# Automated stacker crane for cash containers

**Who and why**
- Central-bank vaults store banknotes in wheel-less containers. People in the aisle are a security risk and a cost.
- We need an unmanned stacker crane that fetches and stores containers in one rack aisle.

**Site and interfaces**
- Aisle: 12 m long, 1300 mm between containers. Longer aisles will follow.
- Containers: 1000 mm across the aisle, 1200 mm along it, 800 mm high.
- Two levels, undersides 730 and 1900 mm above the floor. Two deep on both sides, centres 1150 and 2200 mm from mid-aisle.
- Racks have no rails or power.
- Supply: 480 V three-phase, 60 A.
- Indoors, dry, clean concrete floor.

**Targets**
- Payload 1000 kg at every place.
- Travel 2 m/s at 0.4 m/s²; lift 0.5 m/s; load transfer 0.5 m/s.
- 50 container moves an hour.
- At least 50 mm clear of the stored containers on each side while travelling.
- Machine length at most 4.25 m; everything under a 3.3 m ceiling.
- Machine and aisle equipment together at most 4.8 t.

**Safety and service**
- EN 528 applies. The load must not fall if its suspension breaks.
- The aisle's end must stop a loaded machine that arrives at full speed.
- At most four service visits a year. Running wheels and rollers that wear must be changeable in the aisle.

**Business**
- 12 machines a year.
- Works cost at most $180,000, with 12 m of aisle equipment.
- We are a materials-handling firm with welding, machining, sheet-metal, assembly and paint shops. Regular suppliers cover castings, forgings, mouldings, extrusions, gears, drives, ropes and electronics.

# The design

## What full reach does to everything else

The deep container sets the design. Its 9.8 kN sits 2.2 m from mid-aisle, a side moment of 21.6 kN m. With the extended slides I estimate 26 kN m. The other cases:

- **Lift:** I estimate carriage and forks at 980 kg, so the ropes carry 1980 × 9.81 = 19.4 kN.
- **Travel:** 2.9 t of crane plus 1 t of load at 0.4 m/s² needs 1.6 kN, about 2 kN with rolling resistance.
- **End impact:** ½ × 3900 × 2² = 7.8 kJ.

## Layouts weighed

| Choice | Taken | Alternative and why it loses |
|---|---|---|
| Track | one floor rail, overhead guide | Two rails 1 m apart: the load tips with 9.8 × 1.7 = 16.7 kN m, the crane resists with 28.4 × 0.5 = 14.2. It needs a guide anyway. |
| Mast | one, load cantilevered | A second mast 300 mm deep, with 300 mm of carriage frame, makes 4.44 m. The limit is 4.25 m. |
| Hoist | drum, no counterweight | Balancing the carriage and half the load adds 1.5 t: 5.3 t against 4.8 t. |
| Transfer | three moving fork stages | Two stages need 1100 mm each from an 1150 mm fork and leave 50 mm of overlap. A shuttle needs rails in the racks. |

The cabinet stands in front, the load in the middle, then the mast with the hoist low behind it.

## Standing on one rail

Two 280 mm wheels run in line, 3000 mm apart. Four track rollers grip the rail head and four polyurethane rollers grip the guide. The side moment puts 26 / 2.74 = 9.5 kN on the guide, and hooks under the rail head stop the base lifting.

Each of the two guide rollers that then bear takes 4.8 kN, 40 mm above its boss. Those 192 N m would put about 400 MPa on an M20 thread's root. No high-strength grade cures fatigue in a thread, and a broken stud could let the loaded crane tip. So a plain 30 mm shank of C45 fills the boss: 192,000 / 2650 = 72 MPa, or 145 MPa with a notch factor of 2. It pulses from zero, and I reckon that C45 bears 350 MPa of that without end. An M16 nut under the head's roof, tightened to 130 N m, clamps the shank's shoulder with 40 kN. Lifting the shoulder would take 330 N m, so the thread stays out of the bending. The rollers still need a load test.

The 5.5 kW travel gearmotor, 10.6:1, gives 2.6 kN at the wheel against 2 kN needed. Its brake gives 30 × 10.6 / 0.14 = 2.3 kN. At a friction of 0.14 the driven wheel must carry 16 kN, to be checked by weighing.

The mast is a 340 × 600 mm box with 12 mm sides and 8 mm front and back. The side moment bends it to about 15 MPa at its weakest section, by a hand hole (26 kN m on 1.76 million mm³). Its two guide rails are 80 × 35 mm wear steel, screwed and dowelled on.

A hydraulic buffer at each end absorbs 16 kJ in 200 mm. Each bumper is a 12 mm plate on a 100 × 160 × 6 mm tube.

## Lifting, and not dropping

Two 10 mm ropes of 70 kN run from a low drum over four sheaves. Together they hold 140 / 19.4 = 7.2 times the load. The drum needs 19.4 × 0.125 = 2.4 kN m; a 15 kW motor at 38:1 is rated for 3.25 kN m there. The motor brake holds 150 N m against 2430 / 38 = 64 N m.

An overspeed governor grips its rope at 0.7 m/s. One trip shaft then sets both wedge brakes on the guide rails, without current.

Eight yoke rollers take the fore-and-aft overhang. Four larger side rollers, 630 mm apart in height, take the side moment: 26 / 0.63 = 41 kN against 102 kN static rating. A torsion tube, knees and a shear web lead the booms' moment to them. The yoke rollers run on eccentric pins that pull out sideways, so they change in the aisle.

## Reaching 2.2 m from a 1.15 m fork

Each stage moves 740 mm and keeps 410 mm of overlap; three give 2220 mm. A rack drives the lowest slide. Leaf chains make each further stage move as far again, so 167 mm/s at the rack is 0.5 m/s at the deck.

A single pinion would lose the 1142 mm rack at 571 mm of stroke. Idlers therefore drive an outer pinion on each side.

At the rack I need about 4.4 kN: 1.5 kN for 0.5 m/s² at the deck, 0.6 kN against the sag's slope, and 2.3 kN for 1 % of some 230 kN of roller load. The 1.5 kW gearmotor, 45:1, gives 8 kN. A torque limiter caps it at 10 kN.

The fixed rollers stand in pairs. With half the payload and the slides' weight per fork, the outer pairs of both cheeks see about 38 kN, or 9.5 kN a roller against 26 kN static.

## Twelve a year: plate, bar and bought units

Patterns and moulds can't pay back at this volume, so the $180,000 aim leads to laser-cut weldments. Both axles and the drum share one bearing, housing and shim.

| Pieces | Material | Process and what it asks |
|---|---|---|
| Base, mast, carriage, head | S355 | laser-cut plate and sawn tube, welded; seats machined afterwards |
| Cabinet supports, bumpers, brackets | S235 | laser-cut or sawn, welded |
| Wheels, axles, gears, racks | 42CrMo4 | turned, hobbed or milled; keyways in wheels, axles and drive pinions |
| Guide rails, lower and top slides | wear steel 450 HB | milled from hard plate; the slides' grooves are open at the ends |
| Middle slides, fork cheeks | S355 | laser-cut, drilled, welded |
| Drum, bearing housings | S355 | turned |
| Sheaves with their pins, yoke roller pins, fork and trip shafts | C45 | turned |
| Cabinet panels, covers, trough | DC01 | laser-cut, bent, powder coated |
| Scrapers, glide pads | acetal | cut from sheet |
| Brake board | FR4 | etched, placed |

Gearmotors, rollers, ropes, chains, governor, wedge brakes, buffers and switchgear are bought.

## Power to a moving carriage

A four-pole conductor bar and towed collector feed the crane. The feeder runs down the mast and along a tray in the base to the cabinet. Power and signal cables return by the same tray. A cable chain in a trough beside the mast serves the carriage, and a radio link carries the orders.

## Building and servicing it

1. Clip down the rail, build the base with wheels and drum, and lower it on.
2. Bolt up the mast and lower the carriage over its rails.
3. Bolt on the head and reeve the ropes.
4. Fit ladder and cabinet, then the overhead guide and the end buffers, and lay the cables last.

Wheels lift out under lids; at the front, the cabinet first comes off its four bolts. The head's faces unscrew for rope and sheave changes, and to reach the guide rollers' nuts; these rollers lift out between two rack ties.

## Verdict against the brief

| Target | Verdict |
|---|---|
| 1000 kg at every place | not met until the cross beams are changed, see below; then to be tested |
| Travel 2 m/s, 0.4 m/s² | drive has the power, its grip is to be tested; this aisle's 7.0 m run peaks at √(0.4 × 7) = 1.67 m/s, and 2 m/s needs 10 m; longer aisles take more 6 m lengths of rail and guide |
| Lift, transfer 0.5 m/s | met: 1460 / 38 × π × 0.25 m = 30 m/min, and 3 × 167 mm/s, are 0.50 m/s each |
| 50 moves an hour | to be tested; longest moves take about 37 s before fork ramps, against 72 s |
| 50 mm side clearance | 60 mm as drawn, at the gap sensors' brackets; whether sway and rail tolerance stay within the spare 10 mm is still to be worked out |
| Length 4.25 m | met: 3.84 m over the front laser |
| Ceiling 3.3 m | met: 2.995 m over the rack ties |
| 4.8 t | 3.8 t estimated; to be weighed |
| 480 V, 60 A | met at rated load: the motors' 27, 11 and 3 A make 41 A; not met if hoist and travel ramp together, 48 + 21 = 69 A, so the motion controller must keep their ramps apart; peaks to be tested |
| EN 528, no falling load | not met yet, for the same cross beams; to be tested with the wedge brakes |
| End stop at full speed | buffer has twice the energy needed, but 2² / (2 × 0.2) = 10 m/s² makes the container slide: the carriage needs stops before and behind it, which aren't in the model yet; to be tested |
| Four visits a year | to be tested; bearings are sealed, but rope, chain and roller lives must first be calculated |
| Wheels and rollers changed in the aisle | to be tested; fork rollers come out only after the slides are drawn, 1150 mm long, into emptied rack places; the buyer must be asked to allow that |
| $180,000 | not costed; shared bearings, bought drives and tool-free plate work serve it |

Weak spots, all still open; the model still has the weaker cross beams:

- **Sag:** I estimate 46 mm at the loaded deck's far end. At the upper level the decks rise to 1969 mm, which leaves 23 mm over the rack. The rack's tolerance comes off that, and the buyer has yet to give it.
- **Carriage fatigue:** I estimate a stress range of 225 MPa at the cross beams' ends. Those welds go right through and are ground. A crack there could still drop the load, so before release the beams need a stronger section, sized by a fatigue calculation over the machine's life.

- **Idlers:** near full stroke they carry twice the tooth force, up to 21 kN on a bearing of 49 kN static rating. Their fatigue life needs a calculation.
- **Drum groove:** our lathe cuts no round helix, so the rope bears on a flat floor and two flanks. Rope wear there must be watched in a life test; if it comes early, the drum needs a round groove cut by a supplier.

design.py (build123d, millimetres) builds the pieces and their assembly, and ends with product, the parts list, where each made piece names the folder of its shop programs. Its other words: bodies: what moves as one, the first standing still; joins: how the copies of a body hold; joints: a tree, each at 0 in the pose drawn; stops: copies that meet at the end of a range; couples: gears, screws, belts and cables; cables: drawn only; order: each copy with the way it comes from, and how far; show: about six seconds of the product at work; stands: false if it is held, hung or bolted down; mounted: what a wall, door or bench holds; carries: the load of its use; yearly: how many are made in a year; spec: the ratings, loads, sizes and flows of such a product; drives: what moves each axis; tools: tool points with their payload; tolerances: datums, sizes and fits that matter, by piece. Part 1 of 6:

FILE: design.py
"""Single-mast stacker crane for a banknote vault: travel, lift and double-deep telescopic forks."""

from math import acos, asin, cos, degrees, pi, radians, sin, tan

from build123d import *


UP, DOWN, RIGHT, LEFT, BACK, FRONT = (0, 0, 1), (0, 0, -1), (1, 0, 0), (-1, 0, 0), (0, 1, 0), (0, -1, 0)
SIDES = (1, -1)
PITCH = {3: 0.5, 5: 0.8, 6: 1, 8: 1.25, 10: 1.5, 12: 1.75, 14: 2, 16: 2, 18: 1, 20: 2.5, 22: 1, 24: 3}
CLEAR = {3: 3.2, 5: 5.5, 6: 6.6, 8: 9, 10: 11, 12: 13.5, 16: 17.5, 20: 22, 22: 22.5, 24: 26}
ROLLER_PLAY, SLIP, PRESS = 0.2, 0.04, 0.03

# Aisle. The bumper's face is y = 0.
AISLE_START, RAIL_LENGTH, RAIL_COUNT = -4000, 6000, 2  # a longer aisle takes more lengths
AISLE_MID = AISLE_START + RAIL_COUNT * RAIL_LENGTH / 2
SOLE_W, SOLE_T = 280, 12
RAIL_H, RAIL_HEAD, RAIL_FOOT, RAIL_WEB = 100, 44, 82, 10  # S20 to DIN 5901
RAIL_TOP = SOLE_T + RAIL_H
CLIP_X, CLIP_PITCH = 62, 250
CLIP_YS = [CLIP_PITCH * (k + 0.5) for k in range(RAIL_LENGTH // CLIP_PITCH)]
GUIDE_W, GUIDE_H, GUIDE_WALL, GUIDE_Z = 80, 100, 5, 2805
LUG_L, LUG_W, LUG_T, LUG_BOLT_X = 200, 60, 10, 78
TIE_L, TIE_LEG, TIE_T, TIE_PITCH, TIE_GAUGE = 1600, 80, 10, 1300, 45
TIE_Z = GUIDE_Z + GUIDE_H + LUG_T
TIE_REACH = RAIL_COUNT * RAIL_LENGTH // 2 // TIE_PITCH
TIE_YS = [AISLE_MID + k * TIE_PITCH for k in range(-TIE_REACH, TIE_REACH + 1)]
CONDUCTOR_X, CONDUCTOR_Z, CONDUCTOR_W, CONDUCTOR_H = 520, 2830, 56, 70
CONDUCTOR_WALL, CONDUCTOR_SLOT, TROLLEY_L, TROLLEY_BOX, TROLLEY_Z = 8, 20, 200, (40, 130, 36), 2780
BUFFER_X, BUFFER_Z, BUFFER_TIP, BUFFER_L = 295, 250, -3400, 500
BUFFER_BOLTS = [(x, y) for x in (40, -40) for y in (40, -40)]
STAND_W, STAND_T, STAND_FOOT_T, STAND_H, STAND_REACH = 200, 20, 25, 330, 350
STAND_FOOT, STAND_FOOT_Y, STAND_ANCHORS = (300, 500), -150, [(x, y) for x in (105, -105) for y in (60, -100, -360)]
STAND_Y = BUFFER_TIP - BUFFER_L
REFLECTOR_SCREWS = [(-78, BUFFER_Z + 40), (-78, BUFFER_Z - 40)]

# Base
LENGTH, WHEELBASE = 3800, 3000
WHEEL_D, WHEEL_RIM, WHEEL_HUB, HUB_D = 280, 80, 100, 130
WHEEL_Y, WHEEL_Z = (LENGTH - WHEELBASE) / 2, RAIL_TOP + WHEEL_D / 2
BASE_W, BASE_Z, GIRDER_TOP, TRUCK_TOP = 340, 125, 275, 405
GIRDER_Y, FLANGE_T, WEB_T, WEB_X = 660, 10, 12, 148
GIRDER_L, WEB_H = LENGTH - 2 * GIRDER_Y, GIRDER_TOP - BASE_Z - 2 * FLANGE_T
RIB_YS, RIB_T = (1000, 1400, 1800, 2250, 2840, 3040), 10
DUCT_W, DUCT_L, DUCT_Y, CABLE_WINDOW = 240, 180, 780, (240, 76, 15)
TRAY_Y, TRAY_T, TRAY_H, TRAY_Z = (790, 2460), 2, 40, (BASE_Z + GIRDER_TOP - CABLE_WINDOW[1]) / 2
HAND_HOLE, HAND_COVER, HAND_SCREWS = (200, 120, 40), (240, 160, 10), [(x, y) for x in (108, -108) for y in (65, -65)]
HAND_YS, HAND_ZS, MAST_HAND_Y = (1200, 1600), (450, 880, 1430, 1750, 2270), 2650
PLATE_T, CHEEK_X, NOSE_Y = 20, 90, 127
CHEEK_Y = (NOSE_Y + PLATE_T, GIRDER_Y - PLATE_T)
LID_W, LID_T, LID_BOLT_X = 350, 10, 48
LID_BOLTS = [(s * LID_BOLT_X, y) for y in (NOSE_Y + PLATE_T / 2, GIRDER_Y - PLATE_T / 2) for s in SIDES]
RESISTOR_Y, RESISTOR_D, RESISTOR_SCREW = 250, 150, 92
ROLLER_D, ROLLER_W, STUD_PLATE_T = 72, 29, 25
ROLLER_STUD, ECCENTRIC, STUD_PITCH = (24, 49.5), (28, 22), 1.5  # track roller NUKRE72: diameter and length of its stud and of its eccentric collar
RAIL_ROLLER_X, RAIL_ROLLER_Y, RAIL_ROLLER_Z = (RAIL_HEAD + ROLLER_D) / 2 + ROLLER_PLAY, 205, RAIL_TOP + 5
HOOK_T, HOOK_BOLTS, HOOK_TOE = 15, [(62, 155), (98, 155)], (13, RAIL_TOP - 30.5)
SCRAPER_T, SCRAPER_BOLTS = 10, [(18, 155), (-18, 155)]
BUMPER_W, BUMPER_T, BUMPER_Z, TAB_W, TAB_Z = 850, 12, (170, 350), 385, 66
NOTCH_W, NOTCH_Z = (110, 66), 126
BEAM_D, BEAM_H, BEAM_WALL, BEAM_Z = 100, 160, 6, 270
BUMPER_BOLTS = [(x, 378) for x in (-100, 0, 100)]
LASER_AT, LASER_SIZE, LASER_SCREW, LASER_EXIT_X = (45, 240), (100, 95, 40), 38, 250
BACKING_T, PLUG_L = 3, 24
KNEE_T, KNEE_Z, KNEE_X, KNEE_TIP, KNEE_ROOT = 12, 215, 400, 180, (300, 340)
END_SWITCH_X, END_SWITCH_D, END_SWITCH_ZS = 205, 42, (295, 320)
MARKER_L, MARKER_LEAD = 400, 100  # the end switch meets its marker so far before the buffer
EAR_W, EAR_H, EAR_T, EAR_HOLE, SENSOR_L = 80, 105, 10, (28, 42), 45
SENSOR_TAB = (48, 40)
PAD_T, PAD_W, PAD_Y = 25, 480, (2130, 3128)
PAD_TOP = GIRDER_TOP + PAD_T

# Bearing stack that wheels and drum share, measured from the wheel's middle plane
BEARING_BORE, BEARING_D, BEARING_W, BEARING_X = 75, 130, 38, 78  # sealed spherical roller bearing BS2-2215
SEAT_D, JOURNAL_D, COLLAR_D = 80, BEARING_BORE + PRESS, 88
SPIGOT_D, HOUSING_D, HOUSING_X, SHOULDER_D, SEAL_D, SEAL_W, SHIM_T = 150, 210, 130, 118, 95, 10, 2
BOLT_CIRCLE, HOIST_CIRCLE = 180, 260
FLANGE_BOLTS = [(BOLT_CIRCLE / 2 * cos(radians(a)), BOLT_CIRCLE / 2 * sin(radians(a))) for a in range(45, 360, 90)]
HOIST_BOLTS = [(HOIST_CIRCLE / 2 * cos(pi * k / 8), HOIST_CIRCLE / 2 * sin(pi * k / 8)) for k in range(1, 16, 2)]
ARM_X, ARM_T, ARM_LEVERS, ARM_EYE = 150, 15, (180, 200), 55
BUSH, TORQUE_BOSS = (40, 70, 40), (60, 25)  # bore, diameter and length; diameter and height
GEARBOX_X, GEARBOX_W = ARM_X + ARM_T, 220
STUB_END = GEARBOX_X + GEARBOX_W - 5
HUB_KEY, FORK_KEY, MOTOR_KEY = (22, 14, 70, 9), (8, 7, 36, 4), (8, 7, 80, 4)  # DIN 6885: width, height, length, depth in the shaft
TRAVEL_STUB, HOIST_STUB = ((18, 11, 125, 7), 60), ((20, 12, 200, 7.5), 70)  # key and diameter in the reducer
WASHER_T = 10

# Hoist
ROPE_D, ROPE_X, ROPE_R, ROPE_ROOT = 10, 165, 125, 5.3  # the sheaves' groove radius is that of DIN 15061
DRUM_Z, DRUM_SHIFT, DRUM_HALF, DRUM_D, DRUM_WAIST, DRUM_BORE = 560, 120, 155, 248, 238, 204
GROOVE_D, GROOVE_LEAD, GROOVE_FROM = 2 * ROPE_R - ROPE_D - 0.2, 12, 74
GROOVE_TIP, GROOVE_ANGLE = 5.8, 60  # the lathe cuts no round helix, so the drum's groove bears the rope on its floor and both flanks
COIL_FROM, COIL_TURNS, CLAMP_REACH, CLAMP_TOP, CLAMP_ANGLES = 80, 4, 23, 144, (90, 150)
DRUM_FLANGE, DRUM_HUB_L, DRUM_KEY_X = 290, 65, 130  # the flanges stand over the rope to EN 14492-2

# Mast and head
MAST_W, MAST_D, MAST_FACE, MAST_WALL, MAST_SIDE = 340, 600, 2250, 8, 12
MAST_Y, FOOT_T, CAP_T, HEAD_Z = MAST_FACE + MAST_D / 2, 25, 20, 2445
MAST_Z = (PAD_TOP + FOOT_T, HEAD_Z - CAP_T)
BULKHEAD_ZS, BULKHEAD_T = range(630, 2100, 450), 8
MAST_BOLTS = [(s * 205, y) for y in (2175, 2255, 2425, 2580, 2710, 2840) for s in SIDES]
MAST_DOWELS = [(205, 2515), (-205, 2775)]
TRACK_T, TRACK_W, TRACK_Y, TRACK_Z = 35, 80, 2340, (340, 2440)
TRACK_SCREW_Y, TRACK_SCREW_ZS, TRACK_SINK_D, TRACK_SINK = TRACK_Y + 20, range(410, 2400, 245), 20, 13
DOWEL, TRACK_DOWEL_ZS = (12, 40), [z + TRACK_SCREW_ZS.step / 2 for z in TRACK_SCREW_ZS[:-1]]
HEAD_W, NECK_W, HEAD_STEP, HEAD_TOP, HEAD_L, HEAD_T, HEAD_FACE_T = 520, 420, 2553, 2760, 772, 15, 8
HEAD_FACE = MAST_Y - HEAD_L / 2 - HEAD_FACE_T
HEAD_BOLTS = [(s * 85, y) for y in (-170, 0, 170) for s in SIDES]
HEAD_CHEEK_T, SHEAVE_GAP, FACE_SCREW_ZS = 12, 46, (2500, 2710)
FACE_SCREWS = [(s * (ROPE_X + (SHEAVE_GAP + HEAD_CHEEK_T) / 2), z) for s in SIDES for z in FACE_SCREW_ZS]
SHEAVE_Y, SHEAVE_Z, SHEAVE_D, SHEAVE_W, SHEAVE_ANGLE = 245, 2602, 270, 40, 45
SHEAVE_BEARING, SHEAVE_LIP = (40, 90, 23), 80  # ball bearing 6308
COVER_D, COVER_T, COVER_SCREWS = 126, 5, [(x, y) for x in (38, -38) for y in (38, -38)]
PIN_REACH = SHEAVE_GAP / 2 + HEAD_CHEEK_T
KEEPER_T, KEEPER_NECK, KEEPER_BOLTS = 6, 30, [(28, 34), (-28, 34)]
KEEPER_GROOVE = (PIN_REACH - 0.1, PIN_REACH + KEEPER_T + 0.3)
DRUM_Y, ROPE_Y = MAST_Y + SHEAVE_Y + 2 * ROPE_R, MAST_Y - SHEAVE_Y - ROPE_R
TOP_ROLLER_D, TOP_ROLLER_W, BOSS_H = 125, 60, 40
TOP_SHANK, TOP_STUD = (30, BOSS_H - 1), (16, BOSS_H + HEAD_T + 23)  # diameter, and reach below the boss's top; the plain shank takes the bending
TOP_ROLLERS = [(s * ((GUIDE_W + TOP_ROLLER_D) / 2 + ROLLER_PLAY), y) for y in (-290, 290) for s in SIDES]
COLLECTOR_ARM, COLLECTOR_BOLT_XS, TOW_Y, PRONG_W = (390, 80, 20), (170, 232), 180, 40
GOVERNOR_Y, GOVERNOR_Z, GOVERNOR_R, GOVERNOR_W, GOVERNOR_BOLT_X, GOVERNOR_FOOT = 2325, 2575, 90, 44, 42, 8
GOVERNOR_ROPE, ROPE_HOLE, GOVERNOR_RUNS = 6, 24, (GOVERNOR_Y - GOVERNOR_R, GOVERNOR_Y + GOVERNOR_R)
JOCKEY_Z, JOCKEY_FLANGE, JOCKEY_BOLTS = 460, 5, [(x, z) for x in (42, -42) for z in (50, -50)]
LINK_AT, LINK_SIZE, LINK_SCREW, AERIAL_L = (33, 2588), (66, 64, 40), 24, 130
STILE_X, STILE_W, STILE_T, STILE_Y, STILE_Z = -370, 50, 10, (2485, 2825), (330, 2200)
RUNG_D, RUNG_ZS = 25, range(450, 2200, 280)
BRACKET_ZS, BRACKET_W, BRACKET_T, BRACKET_BOLT = (600, 2030), 50, 8, 78
LADDER_BOLTS = [(y + s * (BRACKET_BOLT - STILE_T / 2), z) for z in BRACKET_ZS for s, y in zip(SIDES, STILE_Y)]
POST_X, POST_W, POST_WALL, POST_Z = -280, 40, 3, (560, 2085)
POST_Y = STILE_Y[0] - STILE_T / 2 + POST_W / 2
TROUGH_W, TROUGH_T, TROUGH_Y, TROUGH_Z = 120, 2, (2490, 2790), (380, 2440)
TROUGH_SCREWS = [(2820, z) for z in range(460, 2400, 630)]
CHAIN_X, CHAIN_W, CHAIN_T, CHAIN_LINK, CHAIN_LINKS, CHAIN_Z = 217, 76, 40, 56, 17, 1340
CHAIN_SCREW_ZS = (CHAIN_Z + CHAIN_LINK / 2, CHAIN_Z + (CHAIN_LINKS - 0.5) * CHAIN_LINK)
CHAIN_Y, LOOP_Y, LOOP_Z = TROUGH_Y[1] - TROUGH_T - CHAIN_T / 2, 2530, 850
CHAIN_END_BOLT = 32
CHAIN_INLET_Z, MAST_ENTRY_Z, CABLE_HOLE = 2372, 900, 50
MAST_BOX, CARRIAGE_BOX, BOX_SIZE, BOX_SCREW = (2690, 1220), (2130, 810), (160, 140, 80), 82

# Lift carriage
# The load is a container 1000 across the aisle, 1200 along it (ISO 6780) and 800 high. It clears the overhead guide, and the forks clear the base, with the buffers fully squeezed.
LIFT, FINAL_LEAD, SLOW_ZONE = (-10, 1335), 5, 170  # from buffer to buffer; the final limits lie before the buffers, and the slow zones before those
SIDE_X, FORK_Y = 210, MAST_FACE - 900
CROSS_W, CROSS_WALL, CROSS_Y, CROSS_ZS = 140, 12, 2150, (520, 990)
PUFFER_X, PUFFER_Y, PUFFER_D, PUFFER_H = 80, 2185, 80, 80
TOP_PUFFER = (75, 50)  # diameter and height; low, so that the forks lift a load off the upper level even as they sag at full reach
TUBE_W, TUBE_WALL, TUBE_Y, TUBE_Z = 200, 12, 1910, 480
SHEAR_T, SHEAR_Y, LEVER_HOLE = 10, 2202, 64
CELL_D, CELL_H, SPRING_H, SOCKET_H = 40, 10, 15, 240
MAIN_ROLLERS = [(TRACK_Y + s * ((TRACK_W + ROLLER_D) / 2 + ROLLER_PLAY), z) for z in (535, 975) for s in SIDES]
YOKE_BORE, YOKE_HUB, PIN_FLANGE_T = 30, 44, 8  # track roller NUTR3072
PIN_SEAT, PIN_THROW, SPANNER_SPAN = 34, 1.5, 30
JAW_Z, JAW_END, HORN_Y, HORN_RISE = (490, 1020), 2455, 2340, 50
JAW_MID, HORN_D, HORN_T, HORN_RIB_T, HORN_RIB_ZS = sum(JAW_Z) / 2, 90, 30, 15, (170, 257)
SIDE_ROLLER, SIDE_STUD, SIDE_ECCENTRIC = (90, 35), (30, 63), (35, 29)  # track roller NUKRE90
SIDE_ROLLER_X = MAST_W / 2 + TRACK_T + SIDE_ROLLER[0] / 2 + ROLLER_PLAY
BRAKE_Z, BRAKE_BOLTS = 700, [(x, y) for x in (62, -62) for y in (45, -45)]
TRIP_D, TRIP_L, TRIP_W, TRIP_T, TRIP_HUB, TRIP_PIN, TRIP_LIFT = 20, 100, 16, 12, 36, 5, 26
TRIP_Y, TRIP_Z, TRIP_TURN = GOVERNOR_RUNS[0] - TRIP_L, BRAKE_Z - TRIP_LIFT / 2, degrees(asin(TRIP_LIFT / TRIP_L))
TRIP_BUSH, TRIP_FLANGE, TRIP_XS = 26, (32, 3), (200, 0, -200)
BOOM_W, BOOM_H, BOOM_WALL, BOOM_TOP, BOOM_Y = 120, 200, 8, 340, (940, 2120)
BOOM_X = SIDE_X + STUD_PLATE_T + BOOM_W / 2
GUSSET_Y, GUSSET_R, RISER_R, SIDE_FOOT_Z, WELD_LAND = 2020, 60, 100, 415, 20
BRIDGE_T, FORK_GEARBOX_W, FORK_GEARBOX_BOLTS = 12, 180, [(x, y) for x in (40, -40) for y in (40, -40)]
BRIDGE_Y, BRIDGE_TOP = FORK_Y - (FORK_GEARBOX_W + BRIDGE_T) / 2, 580
GAP_AT, GAP_BOLT_YS = (570, 2030, 684), (2070, 2100)  # the beams that watch the gap between load and rack
PLACE_TILT = 20  # degrees: the rack place sensors look up, under the crane's own load, at a container in the rack
LIMIT_X, LIMIT_TAB, SENSOR_NOSE, SENSOR_GAP = 222, (76, 40), 20, 4
LIFT_LASER_Y = CROSS_Y - CROSS_W / 2 - SENSOR_TAB[0] / 2

# Telescopic forks
FORK_L, FORK_SPREAD, STROKE = 1150, 550, 740  # three strokes reach the second container, 50 behind the first, from the middle of a 1300 aisle
MODULE, TEETH, GEAR_W, BACKLASH, GEAR_Z = 4, 25, 24, 0.15, 410
GEAR_R = MODULE * TEETH / 2
IDLER_DROP = 6.5  # degrees: the idlers clear the rack, and all three pinions keep its pitch
IDLER_X, IDLER_Z = 2 * GEAR_R * cos(radians(IDLER_DROP)), GEAR_Z - 2 * GEAR_R * sin(radians(IDLER_DROP))
GEAR_PINS = [(IDLER_X, IDLER_Z), (2 * IDLER_X, GEAR_Z)]
GEAR_BEARING, GEAR_SEAT_W, GEAR_RECESS_D, GEAR_PIN_D = (20, 42, 30), 21.5, 52, 25  # roller bearing SL04 5004-PP
GEAR_RING, GEAR_RING_GROOVE = (40.2, 47.2, 1.5), (24.7, 1.8)  # its snap rings WRE 42; the span and width of their grooves
SHAFT_D, GEAR_HUB_D, GEAR_HUB_L = 30, 50, 15
COUPLING_D, COUPLING_L, COUPLING_Y, COUPLING_GAP, COUPLING_KEY_Y = 80, 90, 145, 10, 25
PINION_BEARING, PINION_BEARING_Y, SNAP_RING = (SHAFT_D, 62, 16), 74, (68, 1.7)  # ball bearing 6206 NR
CIRCLIP_D, CIRCLIP_T, CIRCLIP_GROOVE, PINION_SHAFT_END = 28.6, 1.5, (82.5, 84.1), 88  # DIN 471
VANE_AT, VANE_W = (170, -122), 16
RACK_H, RACK_L, RACK_SCREW_XS = 24, 1142, range(-400, 401, 160)
SLIDE_W, SLIDE_H, CHANNEL_W, SLIDE_WEB, WEB_L, POCKET_R = 110, 120, 56, 16, 970, 11
SLIDE_SINK_D, SLIDE_SINK = 11, 6.5
FORK_ROLLER_D, FORK_ROLLER_W, FORK_STUD = 40, 20, (18, 36.5)  # track roller KRV40
MIDDLE_ROLLER_XS = [s * x for s in SIDES for x in (195, 545)]
FIXED_ROLLER_XS = MIDDLE_ROLLER_XS + [s * x for s in SIDES for x in (240, 500)]  # in pairs, where the moment is greatest
RACE_W, RACE_DEPTH, RACE_OFFSET, RACE_FLARE, RACE_RAMP = FORK_ROLLER_D + ROLLER_PLAY, 18, 29, (20, 2), 3
FORK_GAP, LEVEL = 118, 70
LOWER_Z = GEAR_Z + GEAR_R - MODULE + RACK_H + SLIDE_WEB / 2
MIDDLE_Z, TOP_Z, FIXED_Z = LOWER_Z + LEVEL, LOWER_Z + 2 * LEVEL, LOWER_Z - LEVEL
ROW = LEVEL - RACE_OFFSET
MIDDLE_H = 124
GLIDE_L, GLIDE_W, GLIDE_T, GLIDE_SHIM_T, GLIDE_X, GLIDE_SCREW = 200, 25, 20.9, 1, 370, 60
GLIDE_SCREW_XS = [s * GLIDE_X + t * GLIDE_SCREW for s in SIDES for t in SIDES]
ANCHOR_X, ANCHOR_L, ANCHOR_W, ANCHOR_H, ANCHOR_SCREW = 300, 40, 12, 51, 12
OUTER_LANE, INNER_LANE, PULLEY_X, PULLEY_PIN, LEAF_CHAIN = 21, 7, 535, 12, 8
PIN_HOLE, CLEVIS_L, TENSION_L = PULLEY_PIN - PRESS, 24, 52
PULLEY_SPACERS = (CHANNEL_W / 2 + OUTER_LANE - 0.2, FORK_GAP / 2 + INNER_LANE - 0.2, FORK_GAP / 2 - INNER_LANE - 0.2)  # how far they reach from the pulley's middle
STOP_D, STOP_LS, MIDDLE_PIN_L = 10, (28, 40), 150
STOP_X = STROKE - ANCHOR_X + ANCHOR_L / 2 + STOP_D / 2
FOOT_SIZE, FORK_SEAT_T, FORK_SOLE_T, FOOT_BOLT_Y, FOOT_DOWEL_X = (90, 250), 22, 15, 103, 30
FOOT_Z, SEAT_SIZE = BOOM_TOP + FORK_SEAT_T, (110, FOOT_SIZE[1])
BLOCK_W, BLOCK_H = 60, FIXED_Z + SLIDE_WEB / 2 - FOOT_Z - FORK_SOLE_T
DECK_W, DECK_T, DECK_SINK, DECK_SCREWS = 160, 8, 18, [(x, s * 18) for x in (-490, 0, 490) for s in SIDES]
DECK_TOP = TOP_Z + SLIDE_WEB / 2 + DECK_T

# Cabinet
CABINET_W, CABINET_Y, CABINET_Z, SHELL_T, RETURN_W = 810, (180, 630), (590, 1435), 3, 55
CABINET_MID = sum(CABINET_Y) / 2
BEARER_L, BEARER_H, BEARER_W, BEARER_T = 820, 70, 45, 6
BEARER_Z = CABINET_Z[0] - BEARER_H / 2
FLOOR_BOLT_X, FLOOR_BOLT_IN = 310, 18
FLOOR_BOLTS = [(s * FLOOR_BOLT_X, y + t * FLOOR_BOLT_IN) for t, y in zip(SIDES, CABINET_Y) for s in SIDES]
SHEET_T, PANEL_W, PANEL_SCREW_X, PANEL_SCREW_IN, PANEL_LIP = 2, 760, 366, 29, 16
PANEL_ZS = {"plinth": (601, 859), "lower": (861, 1039), "band": (1041, 1099), "upper": (1101, 1271), "fascia": (1273, 1410)}
PANEL_SCREWS = {name: [(s * PANEL_SCREW_X, z) for z in sorted({z0 + PANEL_SCREW_IN, z1 - PANEL_SCREW_IN}) for s in SIDES] for name, (z0, z1) in PANEL_ZS.items()}
PANEL_FACE = CABINET_Y[0] - SHEET_T
ROOF_W, ROOF_D, ROOF_Y, ROOF_LIP = 820, 480, 395, 23
ROOF_BAR, ROOF_BAR_X = (220, 25, 4), 268
ISOLATOR_AT, DISPLAY_AT, STOP_AT, SOCKET_AT, WARNING_X = (-308, 1342), (305, 1348), (-185, 667), (0, 626), -180
KEY_SWITCHES, PILOT_LAMPS = [(-243, 1325), (-37, 1325)], [(-198, 1325), (23, 1325)]
GRILLE_AT, FAN_AT, FAN_SIZE = (212, 1348), (260, 748), (147, 196)
FAN_SCREWS = [(x, y) for x in (64, -64) for y in (86, -86)]
HANDLE_AT, HANDLE_SPAN = (21, 733), 270
VENT_AT, VENT_PITCH, VENT_COUNT = (-45, 832), 50, 9
BLANKS, BLANK_SIZE, BLANK_SCREW = [(0, 670), (-295, 712)], (90, 28), 30
BLANK_SCREWS = [(x + s * BLANK_SCREW, z) for x, z in BLANKS for s in SIDES]
LANES, LANE_DS, NECK_L = range(-105, 106, 30), (14, 8, 8, 18, 10, 12, 8, 18), 45
ENTRY_SCREW_X, ENTRY_T, ENTRY_WINDOW, BACK_ENTRY_Z, FLOOR_ENTRY_Y = 138, 15, (240, 30), 635, 410
CLINCH_D = 6.4  # self-clinching nut M5
BOARD_Y, BOARD_SIZE, SPACER_D, SPACER_H = 602, (680, 690, 5), 20, 20
BOARD_Z, EARTH_AT, EARTH_LUG, LOCK_WASHER_T = 1035, (-260, 420), (32, 2), 0.8
FRAME_EARTH_AT = (340, 280)
BOARD_BOLTS = [(x, BOARD_Z + z) for x in (320, -320) for z in (325, -325)]
DEVICES = {  # middle (x, z) and size (width, height, depth) on the mounting plate
    "Hoist inverter": ((225, 1170), (135, 330, 250)),
    "Travel inverter": ((85, 1170), (105, 330, 220)),
    "Fork inverter": ((-35, 1135), (95, 260, 200)),
    "Motion controller": ((-215, 1270), (160, 110, 90)),
    "Main breaker": ((-265, 880), (55, 100, 90)),
    "Main contactor": ((-175, 880), (90, 100, 110)),
    "Safety controller": ((-60, 880), (90, 100, 110)),
    "Fuse block": ((90, 880), (180, 100, 110)),
    "Power supply": ((265, 880), (70, 100, 125)),
    "Brake contactor": ((255, 745), (90, 60, 80)),
    "Terminal strip": ((0, 745), (400, 50, 50)),
}
DEVICE_TAB = 10
DEVICE_SCREWS = [(x, z + s * (size[1] / 2 + DEVICE_TAB)) for (x, z), size in DEVICES.values() for s in SIDES]
PCB_AT, PCB_SIZE, STANDOFF_D, STANDOFF_H = (-215, 1080), (110, 70, 1.6), 4.2, 12
PCB_HOLES = [(x, y) for x in (49, -49) for y in (29, -29)]
PCB_PLUGS = {"supply": (-47, 13), "commands": (-47, -11), "hoist": (47, 16), "travel": (47, 0), "fork": (47, -16), "read-back": (12, -30)}
BRAKE_AMPS = {"hoist": 4.2, "travel": 2.9, "fork": 1.3}

ACROSS, ALONG = Plane.XZ.location, Plane.YZ.location  # plates that stand across and along the aisle
HALF_TURNS = (Location(), Rot(0, 0, 180))
ON_BASE = (Align.CENTER, Align.CENTER, Align.MIN)


# Features


def on(point, way):
    """A place at the point, with z along the way."""
    return Plane(origin=point, z_dir=way).location


def both(size, middle=0):
    return middle - size / 2, middle + size / 2


def mirrored(points):
    """A whole outline from its right half."""
    return [*points, *((-x, y) for x, y in reversed(points) if x)]


def shifted(points, by):
    return [(x + by[0], y + by[1]) for x, y in points]


def block(xs, ys, zs, mode=Mode.ADD):
    with Locations([tuple(sum(v) / 2 for v in (xs, ys, zs))]):
        Box(*(abs(v[1] - v[0]) for v in (xs, ys, zs)), mode=mode)


def rod(d, length, start=(0, 0, 0), way=UP, mode=Mode.ADD):
    with Locations(on(start, way)):
        Cylinder(d / 2, length, align=ON_BASE, mode=mode)


def bore(d, depth, mouths, way):
    with Locations([on(mouth, way) for mouth in mouths]):
        Cylinder(d / 2, depth, align=ON_BASE, mode=Mode.SUBTRACT)


def through(d, points=((0, 0),)):
    with Locations(list(points)):
        Hole(d / 2)


def tapped(d, depth, mouths, way):
    """Blind threads, with the core drilled three pitches deeper."""
    bore(d, depth, mouths, way)
    bore(d - PITCH[d], depth + 3 * PITCH[d], mouths, way)


def outline(points, radius=0, plane=Plane.XY):
    with BuildSketch(plane) as sketch:
        Polygon(*points, align=None)
        if radius:
            fillet(sketch.vertices(), radius)
    return sketch.sketch


def oblong(width, height, radius, middle=(0, 0), z=0):
    with BuildSketch(Plane.XY.offset(z)) as sketch:
        with Locations(middle):
            RectangleRounded(width, height, radius)
    return sketch.sketch


def hexagon(flats, z=0):
    with BuildSketch(Plane.XY.offset(z)) as sketch:
        RegularPolygon(flats / 2, 6, major_radius=False)
    return sketch.sketch


def window(width, height, radius, middle=(0, 0)):
    extrude(oblong(width, height, radius, middle), 50, both=True, mode=Mode.SUBTRACT)


def hand_hole(middle, turn=0):
    """For laying and tying the cables, with the threads for its cover."""
    with BuildSketch() as sketch:
        with Locations(Pos(*middle) * Rot(0, 0, turn)):
            RectangleRounded(*HAND_HOLE)
            with Locations(HAND_SCREWS):
                Circle(6 / 2)
    extrude(sketch.sketch, 50, both=True, mode=Mode.SUBTRACT)


def hollow_section(width, height, wall):
    with BuildSketch() as sketch:
        RectangleRounded(width, height, 2 * wall)
        RectangleRounded(width - 2 * wall, height - 2 * wall, wall, mode=Mode.SUBTRACT)
    return sketch.sketch


def half_section(*corners):
    """The section of a turned piece, from corners (diameter, z) or (diameter, z, chamfer)."""
    spots, points = [Vector(c[0] / 2, c[1]) for c in corners], []
    for k, (corner, spot) in enumerate(zip(corners, spots)):
        neighbours = (spots[k - 1], spots[(k + 1) % len(spots)])
        points += [spot + (n - spot).normalized() * corner[2] for n in neighbours] if len(corner) == 3 else [spot]
    return outline(points, plane=Plane.XZ)


def ring_section(inside, outside, z0, z1, edge=0.5):
    return half_section((inside, z0, edge), (outside, z0, edge), (outside, z1, edge), (inside, z1, edge))


def folded(points, t, radius, plane=Plane.XY):
    """The section of a sheet with square bends, from the corners of its middle line."""
    spots = [Vector(*p) for p in points]
    ways = [(b - a).normalized() for a, b in zip(spots, spots[1:])]
    lefts = [Vector(), *(Vector(-w.Y, w.X) * (t / 2) for w in ways), Vector()]
    faces = {s: [p + (a + b) * s for p, a, b in zip(spots, lefts, lefts[1:])] for s in SIDES}
    with BuildSketch(plane) as sketch:
        add(outline(faces[1] + faces[-1][::-1]))
        for s in SIDES:
            for corner, a, b in zip(faces[s][1:], ways, ways[1:]):
                fillet(sketch.vertices().sort_by_distance(corner)[0], radius if a.cross(b).Z * s > 0 else radius + t)
    return sketch.sketch


def key_outline(key, shaft_d, z=0):
    """The floor of a key seat on the +x side of a shaft along z."""
    with BuildSketch(Plane.YZ.offset(shaft_d / 2 - key[3])) as sketch:
        with Locations((0, z)):
            SlotOverall(key[2], key[0], rotation=90)
    return sketch.sketch


def keyway_top(key, bore_d):
    return bore_d / 2 + key[1] - key[3] + 0.3


def keyway(key, bore_d, zs):
    block((0, keyway_top(key, bore_d)), both(key[0]), zs, Mode.SUBTRACT)


def gear_outline():
    """Involute teeth of 20 degrees, with one tooth on +x."""
    base, root, tip = GEAR_R * cos(radians(20)), GEAR_R - 1.25 * MODULE, GEAR_R + MODULE
    involute = lambda r: tan(acos(min(base / r, 1))) - acos(min(base / r, 1))
    half = lambda r: (pi * MODULE / 2 - BACKLASH) / (2 * GEAR_R) + involute(GEAR_R) - involute(r)
    polar = lambda r, a: (r * cos(a), r * sin(a))
    radii, step = [base + (tip - base) * (k / 4) ** 2 for k in range(5)], 2 * pi / TEETH
    foot = half(base) + 0.4 * MODULE / GEAR_R  # where the hob's root fillet ends
    with BuildLine() as tooth:
        for s in SIDES:
            ThreePointArc(polar(root, s * foot), polar(root + 0.1 * MODULE, s * (0.4 * foot + 0.6 * half(base))), polar(base, s * half(base)))
            Spline(*(polar(r, s * half(r)) for r in radii))
        ThreePointArc(polar(tip, -half(tip)), polar(tip, 0), polar(tip, half(tip)))
        ThreePointArc(polar(root, foot), polar(root, step / 2), polar(root, step - foot))
    with BuildSketch() as sketch:
        make_face([edge.rotate(Axis.Z, 360 * k / TEETH) for k in range(TEETH) for edge in tooth.edges()])
    return sketch.sketch


# Aisle


def make_sole_plate():
    # Grouted onto the floor under the rail; its anchors are left out
    with BuildPart() as p:
        block(both(SOLE_W), (0, RAIL_LENGTH), (0, SOLE_T))
        through(10, [(s * CLIP_X, y) for y in CLIP_YS for s in SIDES])
    return p.part


def make_overhead_guide():
    with BuildPart() as p:
        extrude(hollow_section(GUIDE_W, GUIDE_H, GUIDE_WALL), RAIL_LENGTH)
    return p.part


def make_guide_lug():
    with BuildPart() as p:
        Box(LUG_L, LUG_W, LUG_T, align=ON_BASE)
        through(CLEAR[10], [(s * LUG_BOLT_X, 0) for s in SIDES])
    return p.part


def make_rack_tie():
    # Spans the aisle; the clamps that hold its ends to the rack's uprights are left out
    with BuildPart() as p:
        block(both(TIE_L), (0, TIE_LEG), (0, TIE_T))
        block(both(TIE_L), (0, TIE_T), (0, TIE_LEG))
        through(10, [(s * LUG_BOLT_X, TIE_GAUGE) for s in SIDES])
        through(CLEAR[8], [(CONDUCTOR_X, TIE_GAUGE)])
    return p.part


def make_stand_foot():
    """Its holes take six M20 floor anchors, which come with the building"""
    with BuildPart() as p:
        extrude(oblong(*STAND_FOOT, 10, (0, STAND_FOOT_Y)), STAND_FOOT_T)
        through(CLEAR[20], STAND_ANCHORS)
    return p.part


def make_stand_plate():
    with BuildPart() as p:
        block(both(STAND_W - 10), (STAND_FOOT_T, STAND_H), (0, STAND_T))
        through(12, shifted(BUFFER_BOLTS, (0, BUFFER_Z)))
        through(8, REFLECTOR_SCREWS)
    return p.part


def make_stand_gusset():
    with BuildPart() as p:
        extrude(outline([(0, STAND_FOOT_T), (0, STAND_H - 15), (-20, STAND_H - 15), (-STAND_REACH, STAND_FOOT_T + 20), (-STAND_REACH, STAND_FOOT_T)]), STAND_T, UP)
    return p.part


# Base


def make_girder_bottom():
    with BuildPart() as p:
        block(both(BASE_W), (0, GIRDER_L), (0, FLANGE_T))
    return p.part


def make_girder_top():
    with BuildPart() as p:
        block(both(BASE_W), (0, GIRDER_L), (0, FLANGE_T))
        for y in (DUCT_Y, MAST_Y):
            window(DUCT_W, DUCT_L, 20, (0, y - GIRDER_Y))
        for y in HAND_YS:
            hand_hole((0, y - GIRDER_Y), 90)
        through(5, [(0, LIFT_LASER_Y - GIRDER_Y + s * LASER_SCREW) for s in SIDES])
        through(20, [(0, LIFT_LASER_Y - GIRDER_Y)])
    return p.part


def make_girder_web():
    with BuildPart() as p:
        block(both(WEB_T), (0, GIRDER_L), (0, WEB_H))
    return p.part


def make_girder_rib():
    with BuildPart() as p:
        Box(2 * WEB_X, WEB_H, RIB_T, align=ON_BASE)
        window(*CABLE_WINDOW)
    return p.part


def make_cable_tray():
    """Lies in the ribs' windows; the cables are tied to its slots under the hand holes."""
    (width, _, radius), t = CABLE_WINDOW, TRAY_T
    with BuildPart() as p:
        extrude(folded(mirrored([(width / 2 - t, TRAY_H), (width / 2 - t, t / 2)]), t, radius - t, Plane.XZ.offset(-TRAY_Y[0])), TRAY_Y[1] - TRAY_Y[0], BACK)
        with BuildSketch():
            with Locations([(0, y) for y in HAND_YS]), GridLocations(LANES.step, 0, len(LANES) - 1, 1):
                SlotOverall(20, 6, rotation=90)
        extrude(amount=t, mode=Mode.SUBTRACT)
    return p.part


def make_hand_hole_cover():
    with BuildPart() as p:
        extrude(oblong(*HAND_COVER), SHEET_T)
        through(CLEAR[6] + 0.4, HAND_SCREWS)
    return p.part


def make_girder_end():
    with BuildPart() as p:
        block(both(BASE_W), (BASE_Z, TRUCK_TOP), (0, PLATE_T))
        tapped(10, 18, [(s * LID_BOLT_X, TRUCK_TOP, PLATE_T / 2) for s in SIDES], FRONT)
    return p.part


def make_nose_plate():
    with BuildPart() as p:
        add(make_girder_end())
        through(16, BUMPER_BOLTS)
        through(12, mirrored(HOOK_BOLTS))
        through(8, SCRAPER_BOLTS)
    return p.part


def make_wheel_cheek():
    with BuildPart() as p:
        block([y - WHEEL_Y for y in CHEEK_Y], (BASE_Z - WHEEL_Z, TRUCK_TOP - WHEEL_Z), (0, PLATE_T))
        through(SPIGOT_D)
        through(12, FLANGE_BOLTS)
    return p.part


def make_roller_plate():
    with BuildPart() as p:
        block(both(2 * CHEEK_X), (CHEEK_Y[0] - RAIL_ROLLER_Y, 50), (0, STUD_PLATE_T))
        through(ECCENTRIC[0], [(s * RAIL_ROLLER_X, 0) for s in SIDES])
    return p.part


def make_mast_pad():
    """Carries the mast and, on its wider tail, the hoist."""
    tail, waist = CHEEK_X + DRUM_SHIFT + 2 * PLATE_T, MAST_FACE + MAST_D + 40
    with BuildPart() as p:
        half = [(PAD_W / 2, PAD_Y[0]), (PAD_W / 2, waist), (tail, waist + 40), (tail, PAD_Y[1])]
        extrude(outline(shifted(mirrored(half), (0, -MAST_Y)), 12), PAD_T, UP)
        window(DUCT_W, DUCT_L, 20)
        through(24, shifted(MAST_BOLTS, (0, -MAST_Y)))
        through(16, shifted(MAST_DOWELS, (0, -MAST_Y)))
    return p.part


def make_hoist_cheek():
    crown, foot = HOUSING_D / 2 + 10, PAD_TOP - DRUM_Z
    with BuildPart() as p:
        with BuildSketch():
            with BuildLine():
                Polyline((-crown, 0), (-crown, -60), (-100, foot), (70, foot), (crown, -60), (crown, 0))
                ThreePointArc((crown, 0), (0, crown), (-crown, 0))
            make_face()
        extrude(amount=PLATE_T, dir=UP)
        through(SPIGOT_D)
        through(12, FLANGE_BOLTS)
    return p.part


def make_boss():
    """Takes a top roller's plain shank."""
    with BuildPart() as p:
        revolve(half_section((TOP_SHANK[0], 0), (60, 0, 1), (60, BOSS_H, 1), (TOP_SHANK[0], BOSS_H, 1)), Axis.Z)
    return p.part


def make_torque_pin():
    """Welded to a cheek. The torque arm's bush floats on it, so that only the shaft locates the gearmotor."""
    (boss, height), d = TORQUE_BOSS, BUSH[0] - 0.1
    tip = height + BUSH[2] + 5
    with BuildPart() as p:
        revolve(half_section((0, 0), (boss, 0, 1), (boss, height, 1), (d, height, 1.5), (d, tip, 2), (0, tip)), Axis.Z)
    return p.part


def make_cabinet_knee():
    root, top = CHEEK_X + PLATE_T, CABINET_Z[0] - BEARER_H
    with BuildPart() as p:
        extrude(outline([(root, KNEE_Z), (KNEE_X - 40, KNEE_Z), (KNEE_X, KNEE_Z + 40), (KNEE_X, top), (KNEE_TIP, top), (KNEE_TIP, top - 8), KNEE_ROOT, (root, KNEE_ROOT[1])]), KNEE_T, UP)
        through(5, [(END_SWITCH_X, z) for z in END_SWITCH_ZS])
        through(8, [FRAME_EARTH_AT])
    return p.part


def make_cabinet_bearer():
    with BuildPart() as p:
        block(both(BEARER_L), (0, BEARER_W), both(BEARER_H))
        block(both(BEARER_L), (BEARER_T, BEARER_W), both(BEARER_H - 2 * BEARER_T), Mode.SUBTRACT)
        bore(CLEAR[8], BEARER_T, [(s * FLOOR_BOLT_X, BEARER_W - FLOOR_BOLT_IN, BEARER_H / 2) for s in SIDES], DOWN)
        bore(CLEAR[22], BEARER_T, [(-WARNING_X, 0, 0)], BACK)
    return p.part


def make_sensor_ear():
    """Tapped M18 x 1 for a barrel sensor."""
    with BuildPart() as p:
        block((-EAR_HOLE[0], EAR_W - EAR_HOLE[0]), (-EAR_HOLE[1], EAR_H - EAR_HOLE[1]), both(EAR_T))
        through(18)
    return p.part


def make_sensor_tab():
    with BuildPart() as p:
        Box(*SENSOR_TAB, EAR_T)
        through(18)
    return p.part


def make_wheel_lid():
    """The wheel lifts out under it; at the front, the cabinet is first slung off its four bolts."""
    with BuildPart() as p:
        extrude(oblong(LID_W, GIRDER_Y - NOSE_Y + 12, 8, (0, (GIRDER_Y + NOSE_Y) / 2)), LID_T)
        through(CLEAR[10] + 1, LID_BOLTS)
        through(5, [(0, RESISTOR_Y + s * RESISTOR_SCREW) for s in SIDES])
    return p.part


def make_rail_hook():
    """Reaches under the rail's head with 3 mm to spare, so that the base can't lift"""
    with BuildPart() as p:
        extrude(outline([(120, 185), (40, 185), (40, HOOK_TOE[1] + 6), (28, HOOK_TOE[1] + 6), HOOK_TOE, (HOOK_TOE[0], 56), (80, 56), (120, 110)], 4), HOOK_T, UP)
        through(CLEAR[12], HOOK_BOLTS)
    return p.part


def make_rail_scraper():
    with BuildPart() as p:
        extrude(oblong(72, 67, 3, (0, RAIL_TOP + 34)), SCRAPER_T)
        through(CLEAR[8] + 1, SCRAPER_BOLTS)
    return p.part


def make_bumper_plate():
    with BuildPart() as p:
        half = [(NOTCH_W[1] / 2, NOTCH_Z), (NOTCH_W[0] / 2, TAB_Z), (TAB_W / 2, TAB_Z), (TAB_W / 2, BUMPER_Z[0]), (BUMPER_W / 2, BUMPER_Z[0]), (BUMPER_W / 2, BUMPER_Z[1])]
        extrude(outline(mirrored(half), 8), BUMPER_T, UP)
        through(20, [LASER_AT])
        through(5, shifted([(0, s * LASER_SCREW) for s in SIDES], LASER_AT))
        through(8, [(-LASER_AT[0], LASER_AT[1])])
    return p.part


def make_bumper_beam():
    """Along z; the laser's lead runs inside it."""
    with BuildPart() as p:
        extrude(hollow_section(BEAM_D, BEAM_H, BEAM_WALL), BUMPER_W / 2 - 5, both=True)
        bore(20, BEAM_WALL, [(-BEAM_D / 2, LASER_AT[1] - BEAM_Z, LASER_AT[0])], RIGHT)
        bore(20, BEAM_WALL, [(BEAM_D / 2, LASER_AT[1] - BEAM_Z, LASER_EXIT_X)], LEFT)
    return p.part


def make_bumper_flange():
    with BuildPart() as p:
        block(both(BASE_W), (BEAM_Z - BEAM_H / 2 + 20, TRUCK_TOP - 2), (0, NOSE_Y - BUMPER_T - BEAM_D))
        through(CLEAR[16], BUMPER_BOLTS)
    return p.part


def make_laser_plate():
    with BuildPart() as p:
        extrude(oblong(195, 104, 4), BACKING_T)
        through(20, [(LASER_AT[0], 0)])
        through(CLEAR[5], [(LASER_AT[0], s * LASER_SCREW) for s in SIDES])
        through(CLEAR[8], [(-LASER_AT[0], 0)])
    return p.part


# Wheels and drum


def make_wheel():
    hub, rim = WHEEL_HUB / 2, WHEEL_RIM / 2
    with BuildPart() as p:
        revolve(half_section((SEAT_D, -hub, 1.5), (HUB_D, -hub), (HUB_D + 20, -rim), (WHEEL_D, -rim, 3), (WHEEL_D, rim, 3), (HUB_D + 20, rim), (HUB_D, hub), (SEAT_D, hub, 1.5)), Axis.Z)
        keyway(HUB_KEY, SEAT_D, both(WHEEL_HUB))
    return p.part


def axle_section(shift, stub_d=None):
    """Journal, hub seat, collar and journal; a driven axle runs on into the reducer."""
    hub, inner, outer = WHEEL_HUB / 2 + shift, BEARING_X + shift, BEARING_X + BEARING_W + shift
    end = [(JOURNAL_D, outer, 1), (0, outer)]
    if stub_d:
        end = [(JOURNAL_D, GEARBOX_X + shift, 0.5), (stub_d - SLIP, GEARBOX_X + shift), (stub_d - SLIP, STUB_END + shift, 1), (0, STUB_END + shift)]
    return half_section((0, -outer), (JOURNAL_D, -outer, 1), (JOURNAL_D, 1 - hub), (SEAT_D - SLIP, 1 - hub, 1), (SEAT_D - SLIP, hub), (COLLAR_D, hub, 0.5),
                        (COLLAR_D, inner, 0.5), (JOURNAL_D, inner), *end)


def make_idle_axle():
    with BuildPart() as p:
        revolve(axle_section(0), Axis.Z)
        extrude(key_outline(HUB_KEY, SEAT_D), HUB_KEY[1], mode=Mode.SUBTRACT)
    return p.part


def make_drive_axle():
    with BuildPart() as p:
        revolve(axle_section(0, TRAVEL_STUB[1]), Axis.Z)
        extrude(key_outline(HUB_KEY, SEAT_D), HUB_KEY[1], mode=Mode.SUBTRACT)
        extrude(key_outline(*TRAVEL_STUB, GEARBOX_X + GEARBOX_W / 2), TRAVEL_STUB[1] / 2, mode=Mode.SUBTRACT)
        tapped(16, 30, [(0, 0, STUB_END)], DOWN)
    return p.part


def make_drum_shaft():
    with BuildPart() as p:
        revolve(axle_section(DRUM_SHIFT, HOIST_STUB[1]), Axis.Z)
        for s in SIDES:
            extrude(key_outline(HUB_KEY, SEAT_D, s * DRUM_KEY_X), HUB_KEY[1], mode=Mode.SUBTRACT)
        extrude(key_outline(*HOIST_STUB, DRUM_SHIFT + GEARBOX_X + GEARBOX_W / 2), HOIST_STUB[1] / 2, mode=Mode.SUBTRACT)
        tapped(16, 30, [(0, 0, DRUM_SHIFT + STUB_END)], DOWN)
    return p.part


def make_axle_sleeve():
    with BuildPart() as p:
        revolve(ring_section(JOURNAL_D + 0.2, COLLAR_D, 0, BEARING_X - WHEEL_HUB / 2, 1), Axis.Z)
    return p.part


def make_bearing_housing():
    """Its flange bears on the shim at z = 0. The outer ring slides in its seat, and has 0.4 of end play a side."""
    face, seat = CHEEK_X + PLATE_T + SHIM_T, BEARING_D + SLIP / 2
    mouth, floor, top = BEARING_X - face - 1, BEARING_X + BEARING_W - face + 0.4, HOUSING_X - face
    with BuildPart() as p:
        revolve(half_section((seat, mouth, 1), (SPIGOT_D - 0.05, mouth, 1), (SPIGOT_D - 0.05, 0), (HOUSING_D, 0, 1), (HOUSING_D, top, 2),
                             (SEAL_D, top, 1), (SEAL_D, floor + 3), (SHOULDER_D, floor + 3), (SHOULDER_D, floor), (seat, floor)), Axis.Z)
        through(CLEAR[12], FLANGE_BOLTS)
    return p.part


def make_housing_shim():
    """Cut from 0.5 to 4 thick, and picked to suit the welded cheeks' measured spacing."""
    with BuildPart() as p:
        rod(HOUSING_D, SHIM_T)
        through(SPIGOT_D + 1)
        through(CLEAR[12] + 0.5, FLANGE_BOLTS)
    return p.part


def arm_plate(half, lever):
    edge = [(-half, half), (half - 25, half), (lever + ARM_EYE, ARM_EYE - 10)]
    extrude(outline([*((x, -y) for x, y in edge), *reversed(edge)], 30), ARM_T, UP)
    through(110)
    through(BUSH[1], [(lever, 0)])


def make_torque_arm():
    with BuildPart() as p:
        arm_plate(HOUSING_D / 2, ARM_LEVERS[0])
        through(CLEAR[12], FLANGE_BOLTS)
    return p.part


def make_hoist_arm():
    with BuildPart() as p:
        arm_plate(HOIST_CIRCLE / 2 + 15, ARM_LEVERS[1])
        through(CLEAR[16], HOIST_BOLTS)
    return p.part


def make_end_disc():
    """Draws the reducer's hollow shaft against the axle's shoulder."""
    with BuildPart() as p:
        revolve(ring_section(CLEAR[16], 84, 0, WASHER_T, 1), Axis.Z)
    return p.part


def groove_turn(hand):
    """One turn of the rope groove, starting on +x at z = 0."""
    floor, top = GROOVE_D / 2, DRUM_D / 2 + 0.5
    flare = GROOVE_TIP / 2 + (top - floor) * tan(radians(GROOVE_ANGLE / 2))
    with BuildPart() as p:
        with BuildLine() as path:
            Helix(GROOVE_LEAD, GROOVE_LEAD, floor, lefthand=hand < 0)
        sweep(outline([(floor, -GROOVE_TIP / 2), (top, -flare), (top, flare), (floor, GROOVE_TIP / 2)], plane=Plane.XZ), path.line, is_frenet=True)
    return p.part


def clamp_x(angle):
    """A rope clamp's bolt stands beside the first turn, so far round from the rope's end."""
    return COIL_FROM + GROOVE_LEAD * angle / 360 - CLAMP_REACH


def make_rope_drum():
    """A left-hand groove at +z and a right-hand one at -z: both ropes wind outward."""
    left, right = groove_turn(-1), groove_turn(1)
    with BuildPart() as p:
        half = [(DRUM_WAIST, GROOVE_FROM), (DRUM_D, GROOVE_FROM), (DRUM_D, DRUM_HALF), (DRUM_BORE, DRUM_HALF)]
        revolve(half_section(*half, *((d, -z) for d, z in reversed(half))), Axis.Z)
        for z in range(COIL_FROM - GROOVE_LEAD, DRUM_HALF + GROOVE_LEAD, GROOVE_LEAD):
            add(Pos(0, 0, z) * left, mode=Mode.SUBTRACT)
            add(Pos(0, 0, -z - GROOVE_LEAD) * right, mode=Mode.SUBTRACT)
        for angle in CLAMP_ANGLES:
            out = Vector(RIGHT).rotate(Axis.Z, -angle)
            bore(12, 25, [out * (DRUM_WAIST / 2) + (0, 0, s * clamp_x(angle)) for s in SIDES], -out)
    return p.part


def make_drum_hub():
    """z = 0 is the drum's end."""
    face = WHEEL_HUB / 2 + DRUM_SHIFT - DRUM_HALF
    with BuildPart() as p:
        revolve(half_section((SEAT_D, -DRUM_HUB_L, 1.5), (HUB_D, -DRUM_HUB_L, 2), (HUB_D, -15), (DRUM_BORE - 0.4, -15, 1), (DRUM_BORE - 0.4, 0),
                             (DRUM_FLANGE, 0, 2), (DRUM_FLANGE, face, 2), (SEAT_D, face, 1.5)), Axis.Z)
        keyway(HUB_KEY, SEAT_D, (-DRUM_HUB_L, face))
    return p.part


# Mast and head


def make_mast_foot():
    with BuildPart() as p:
        front, back = PAD_Y[0] + 10 - MAST_Y, MAST_D / 2 + 30
        extrude(oblong(PAD_W, back - front, 12, (0, (front + back) / 2)), FOOT_T)
        window(DUCT_W, DUCT_L, 20)
        through(CLEAR[24], shifted(MAST_BOLTS, (0, -MAST_Y)))
        through(16, shifted(MAST_DOWELS, (0, -MAST_Y)))
    return p.part


def make_buffer_pedestal():
    with BuildPart() as p:
        rod(PUFFER_D, CROSS_ZS[0] - CROSS_W / 2 - PUFFER_H + LIFT[0] - MAST_Z[0])
    return p.part

def make_mast_front():
    with BuildPart() as p:
        block(both(MAST_W), MAST_Z, (0, MAST_WALL))
        window(GOVERNOR_W + 4, 2 * GOVERNOR_R + 30, 10, (0, JOCKEY_Z))  # for the governor rope's tension pulley
        through(8, shifted(JOCKEY_BOLTS, (0, JOCKEY_Z)))
    return p.part


def make_mast_back():
    with BuildPart() as p:
        block(both(MAST_W), MAST_Z, (0, MAST_WALL))
        window(*ENTRY_WINDOW, 8, (0, MAST_ENTRY_Z))
        through(5, [(s * ENTRY_SCREW_X, MAST_ENTRY_Z) for s in SIDES])
    return p.part


def mast_side():
    block(both(MAST_D - 2 * MAST_WALL, MAST_Y), MAST_Z, (0, MAST_SIDE))
    through(12, [(TRACK_SCREW_Y, z) for z in TRACK_SCREW_ZS])
    through(DOWEL[0], [(TRACK_SCREW_Y, z) for z in TRACK_DOWEL_ZS])


def make_mast_right():
    with BuildPart() as p:
        mast_side()
        through(8, TROUGH_SCREWS)
        through(CABLE_HOLE, [(CHAIN_Y, CHAIN_INLET_Z)])
    return p.part


def make_mast_left():
    with BuildPart() as p:
        mast_side()
        through(12, LADDER_BOLTS)
        through(5, shifted([(0, s * BOX_SCREW) for s in SIDES], MAST_BOX))
        through(25, [MAST_BOX])
        for z in HAND_ZS:
            hand_hole((MAST_HAND_Y, z))
    return p.part


def make_mast_bulkhead():
    with BuildPart() as p:
        Box(MAST_W - 2 * MAST_SIDE, MAST_D - 2 * MAST_WALL, BULKHEAD_T, align=ON_BASE)
        chamfer(p.edges().filter_by(Axis.Z), 15)
        window(*CABLE_WINDOW)
        for s in SIDES:
            window(DUCT_W, 130, 30, (0, s * (GOVERNOR_RUNS[1] - MAST_Y)))
    return p.part


def make_mast_cap():
    with BuildPart() as p:
        Box(MAST_W, MAST_D, CAP_T, align=ON_BASE)
        window(100, DUCT_L, 20)
        through(16, HEAD_BOLTS)
        through(ROPE_HOLE, [(0, s * (GOVERNOR_RUNS[1] - MAST_Y)) for s in SIDES])
    return p.part


def make_mast_track():
    """Guide rail of the carriage, milled on all four faces. Dowels take the rollers' thrust; they and the screws keep clear of the side rollers' path."""
    with BuildPart() as p:
        block(TRACK_Z, both(TRACK_W), (0, TRACK_T))
        with Locations([(z, TRACK_SCREW_Y - TRACK_Y, TRACK_T) for z in TRACK_SCREW_ZS]):
            CounterBoreHole(CLEAR[12] / 2, TRACK_SINK_D / 2, TRACK_SINK)
        through(DOWEL[0], [(z, TRACK_SCREW_Y - TRACK_Y) for z in TRACK_DOWEL_ZS])
    return p.part


def make_head_floor():
    with BuildPart() as p:
        Box(2 * ROPE_X - SHEAVE_GAP, HEAD_L, HEAD_T, align=ON_BASE)
        window(100, DUCT_L, 20)
        through(CLEAR[16], HEAD_BOLTS)
        through(ROPE_HOLE, [(0, y - MAST_Y) for y in GOVERNOR_RUNS])
        through(10, [(s * GOVERNOR_BOLT_X, GOVERNOR_Y - MAST_Y) for s in SIDES])
    return p.part
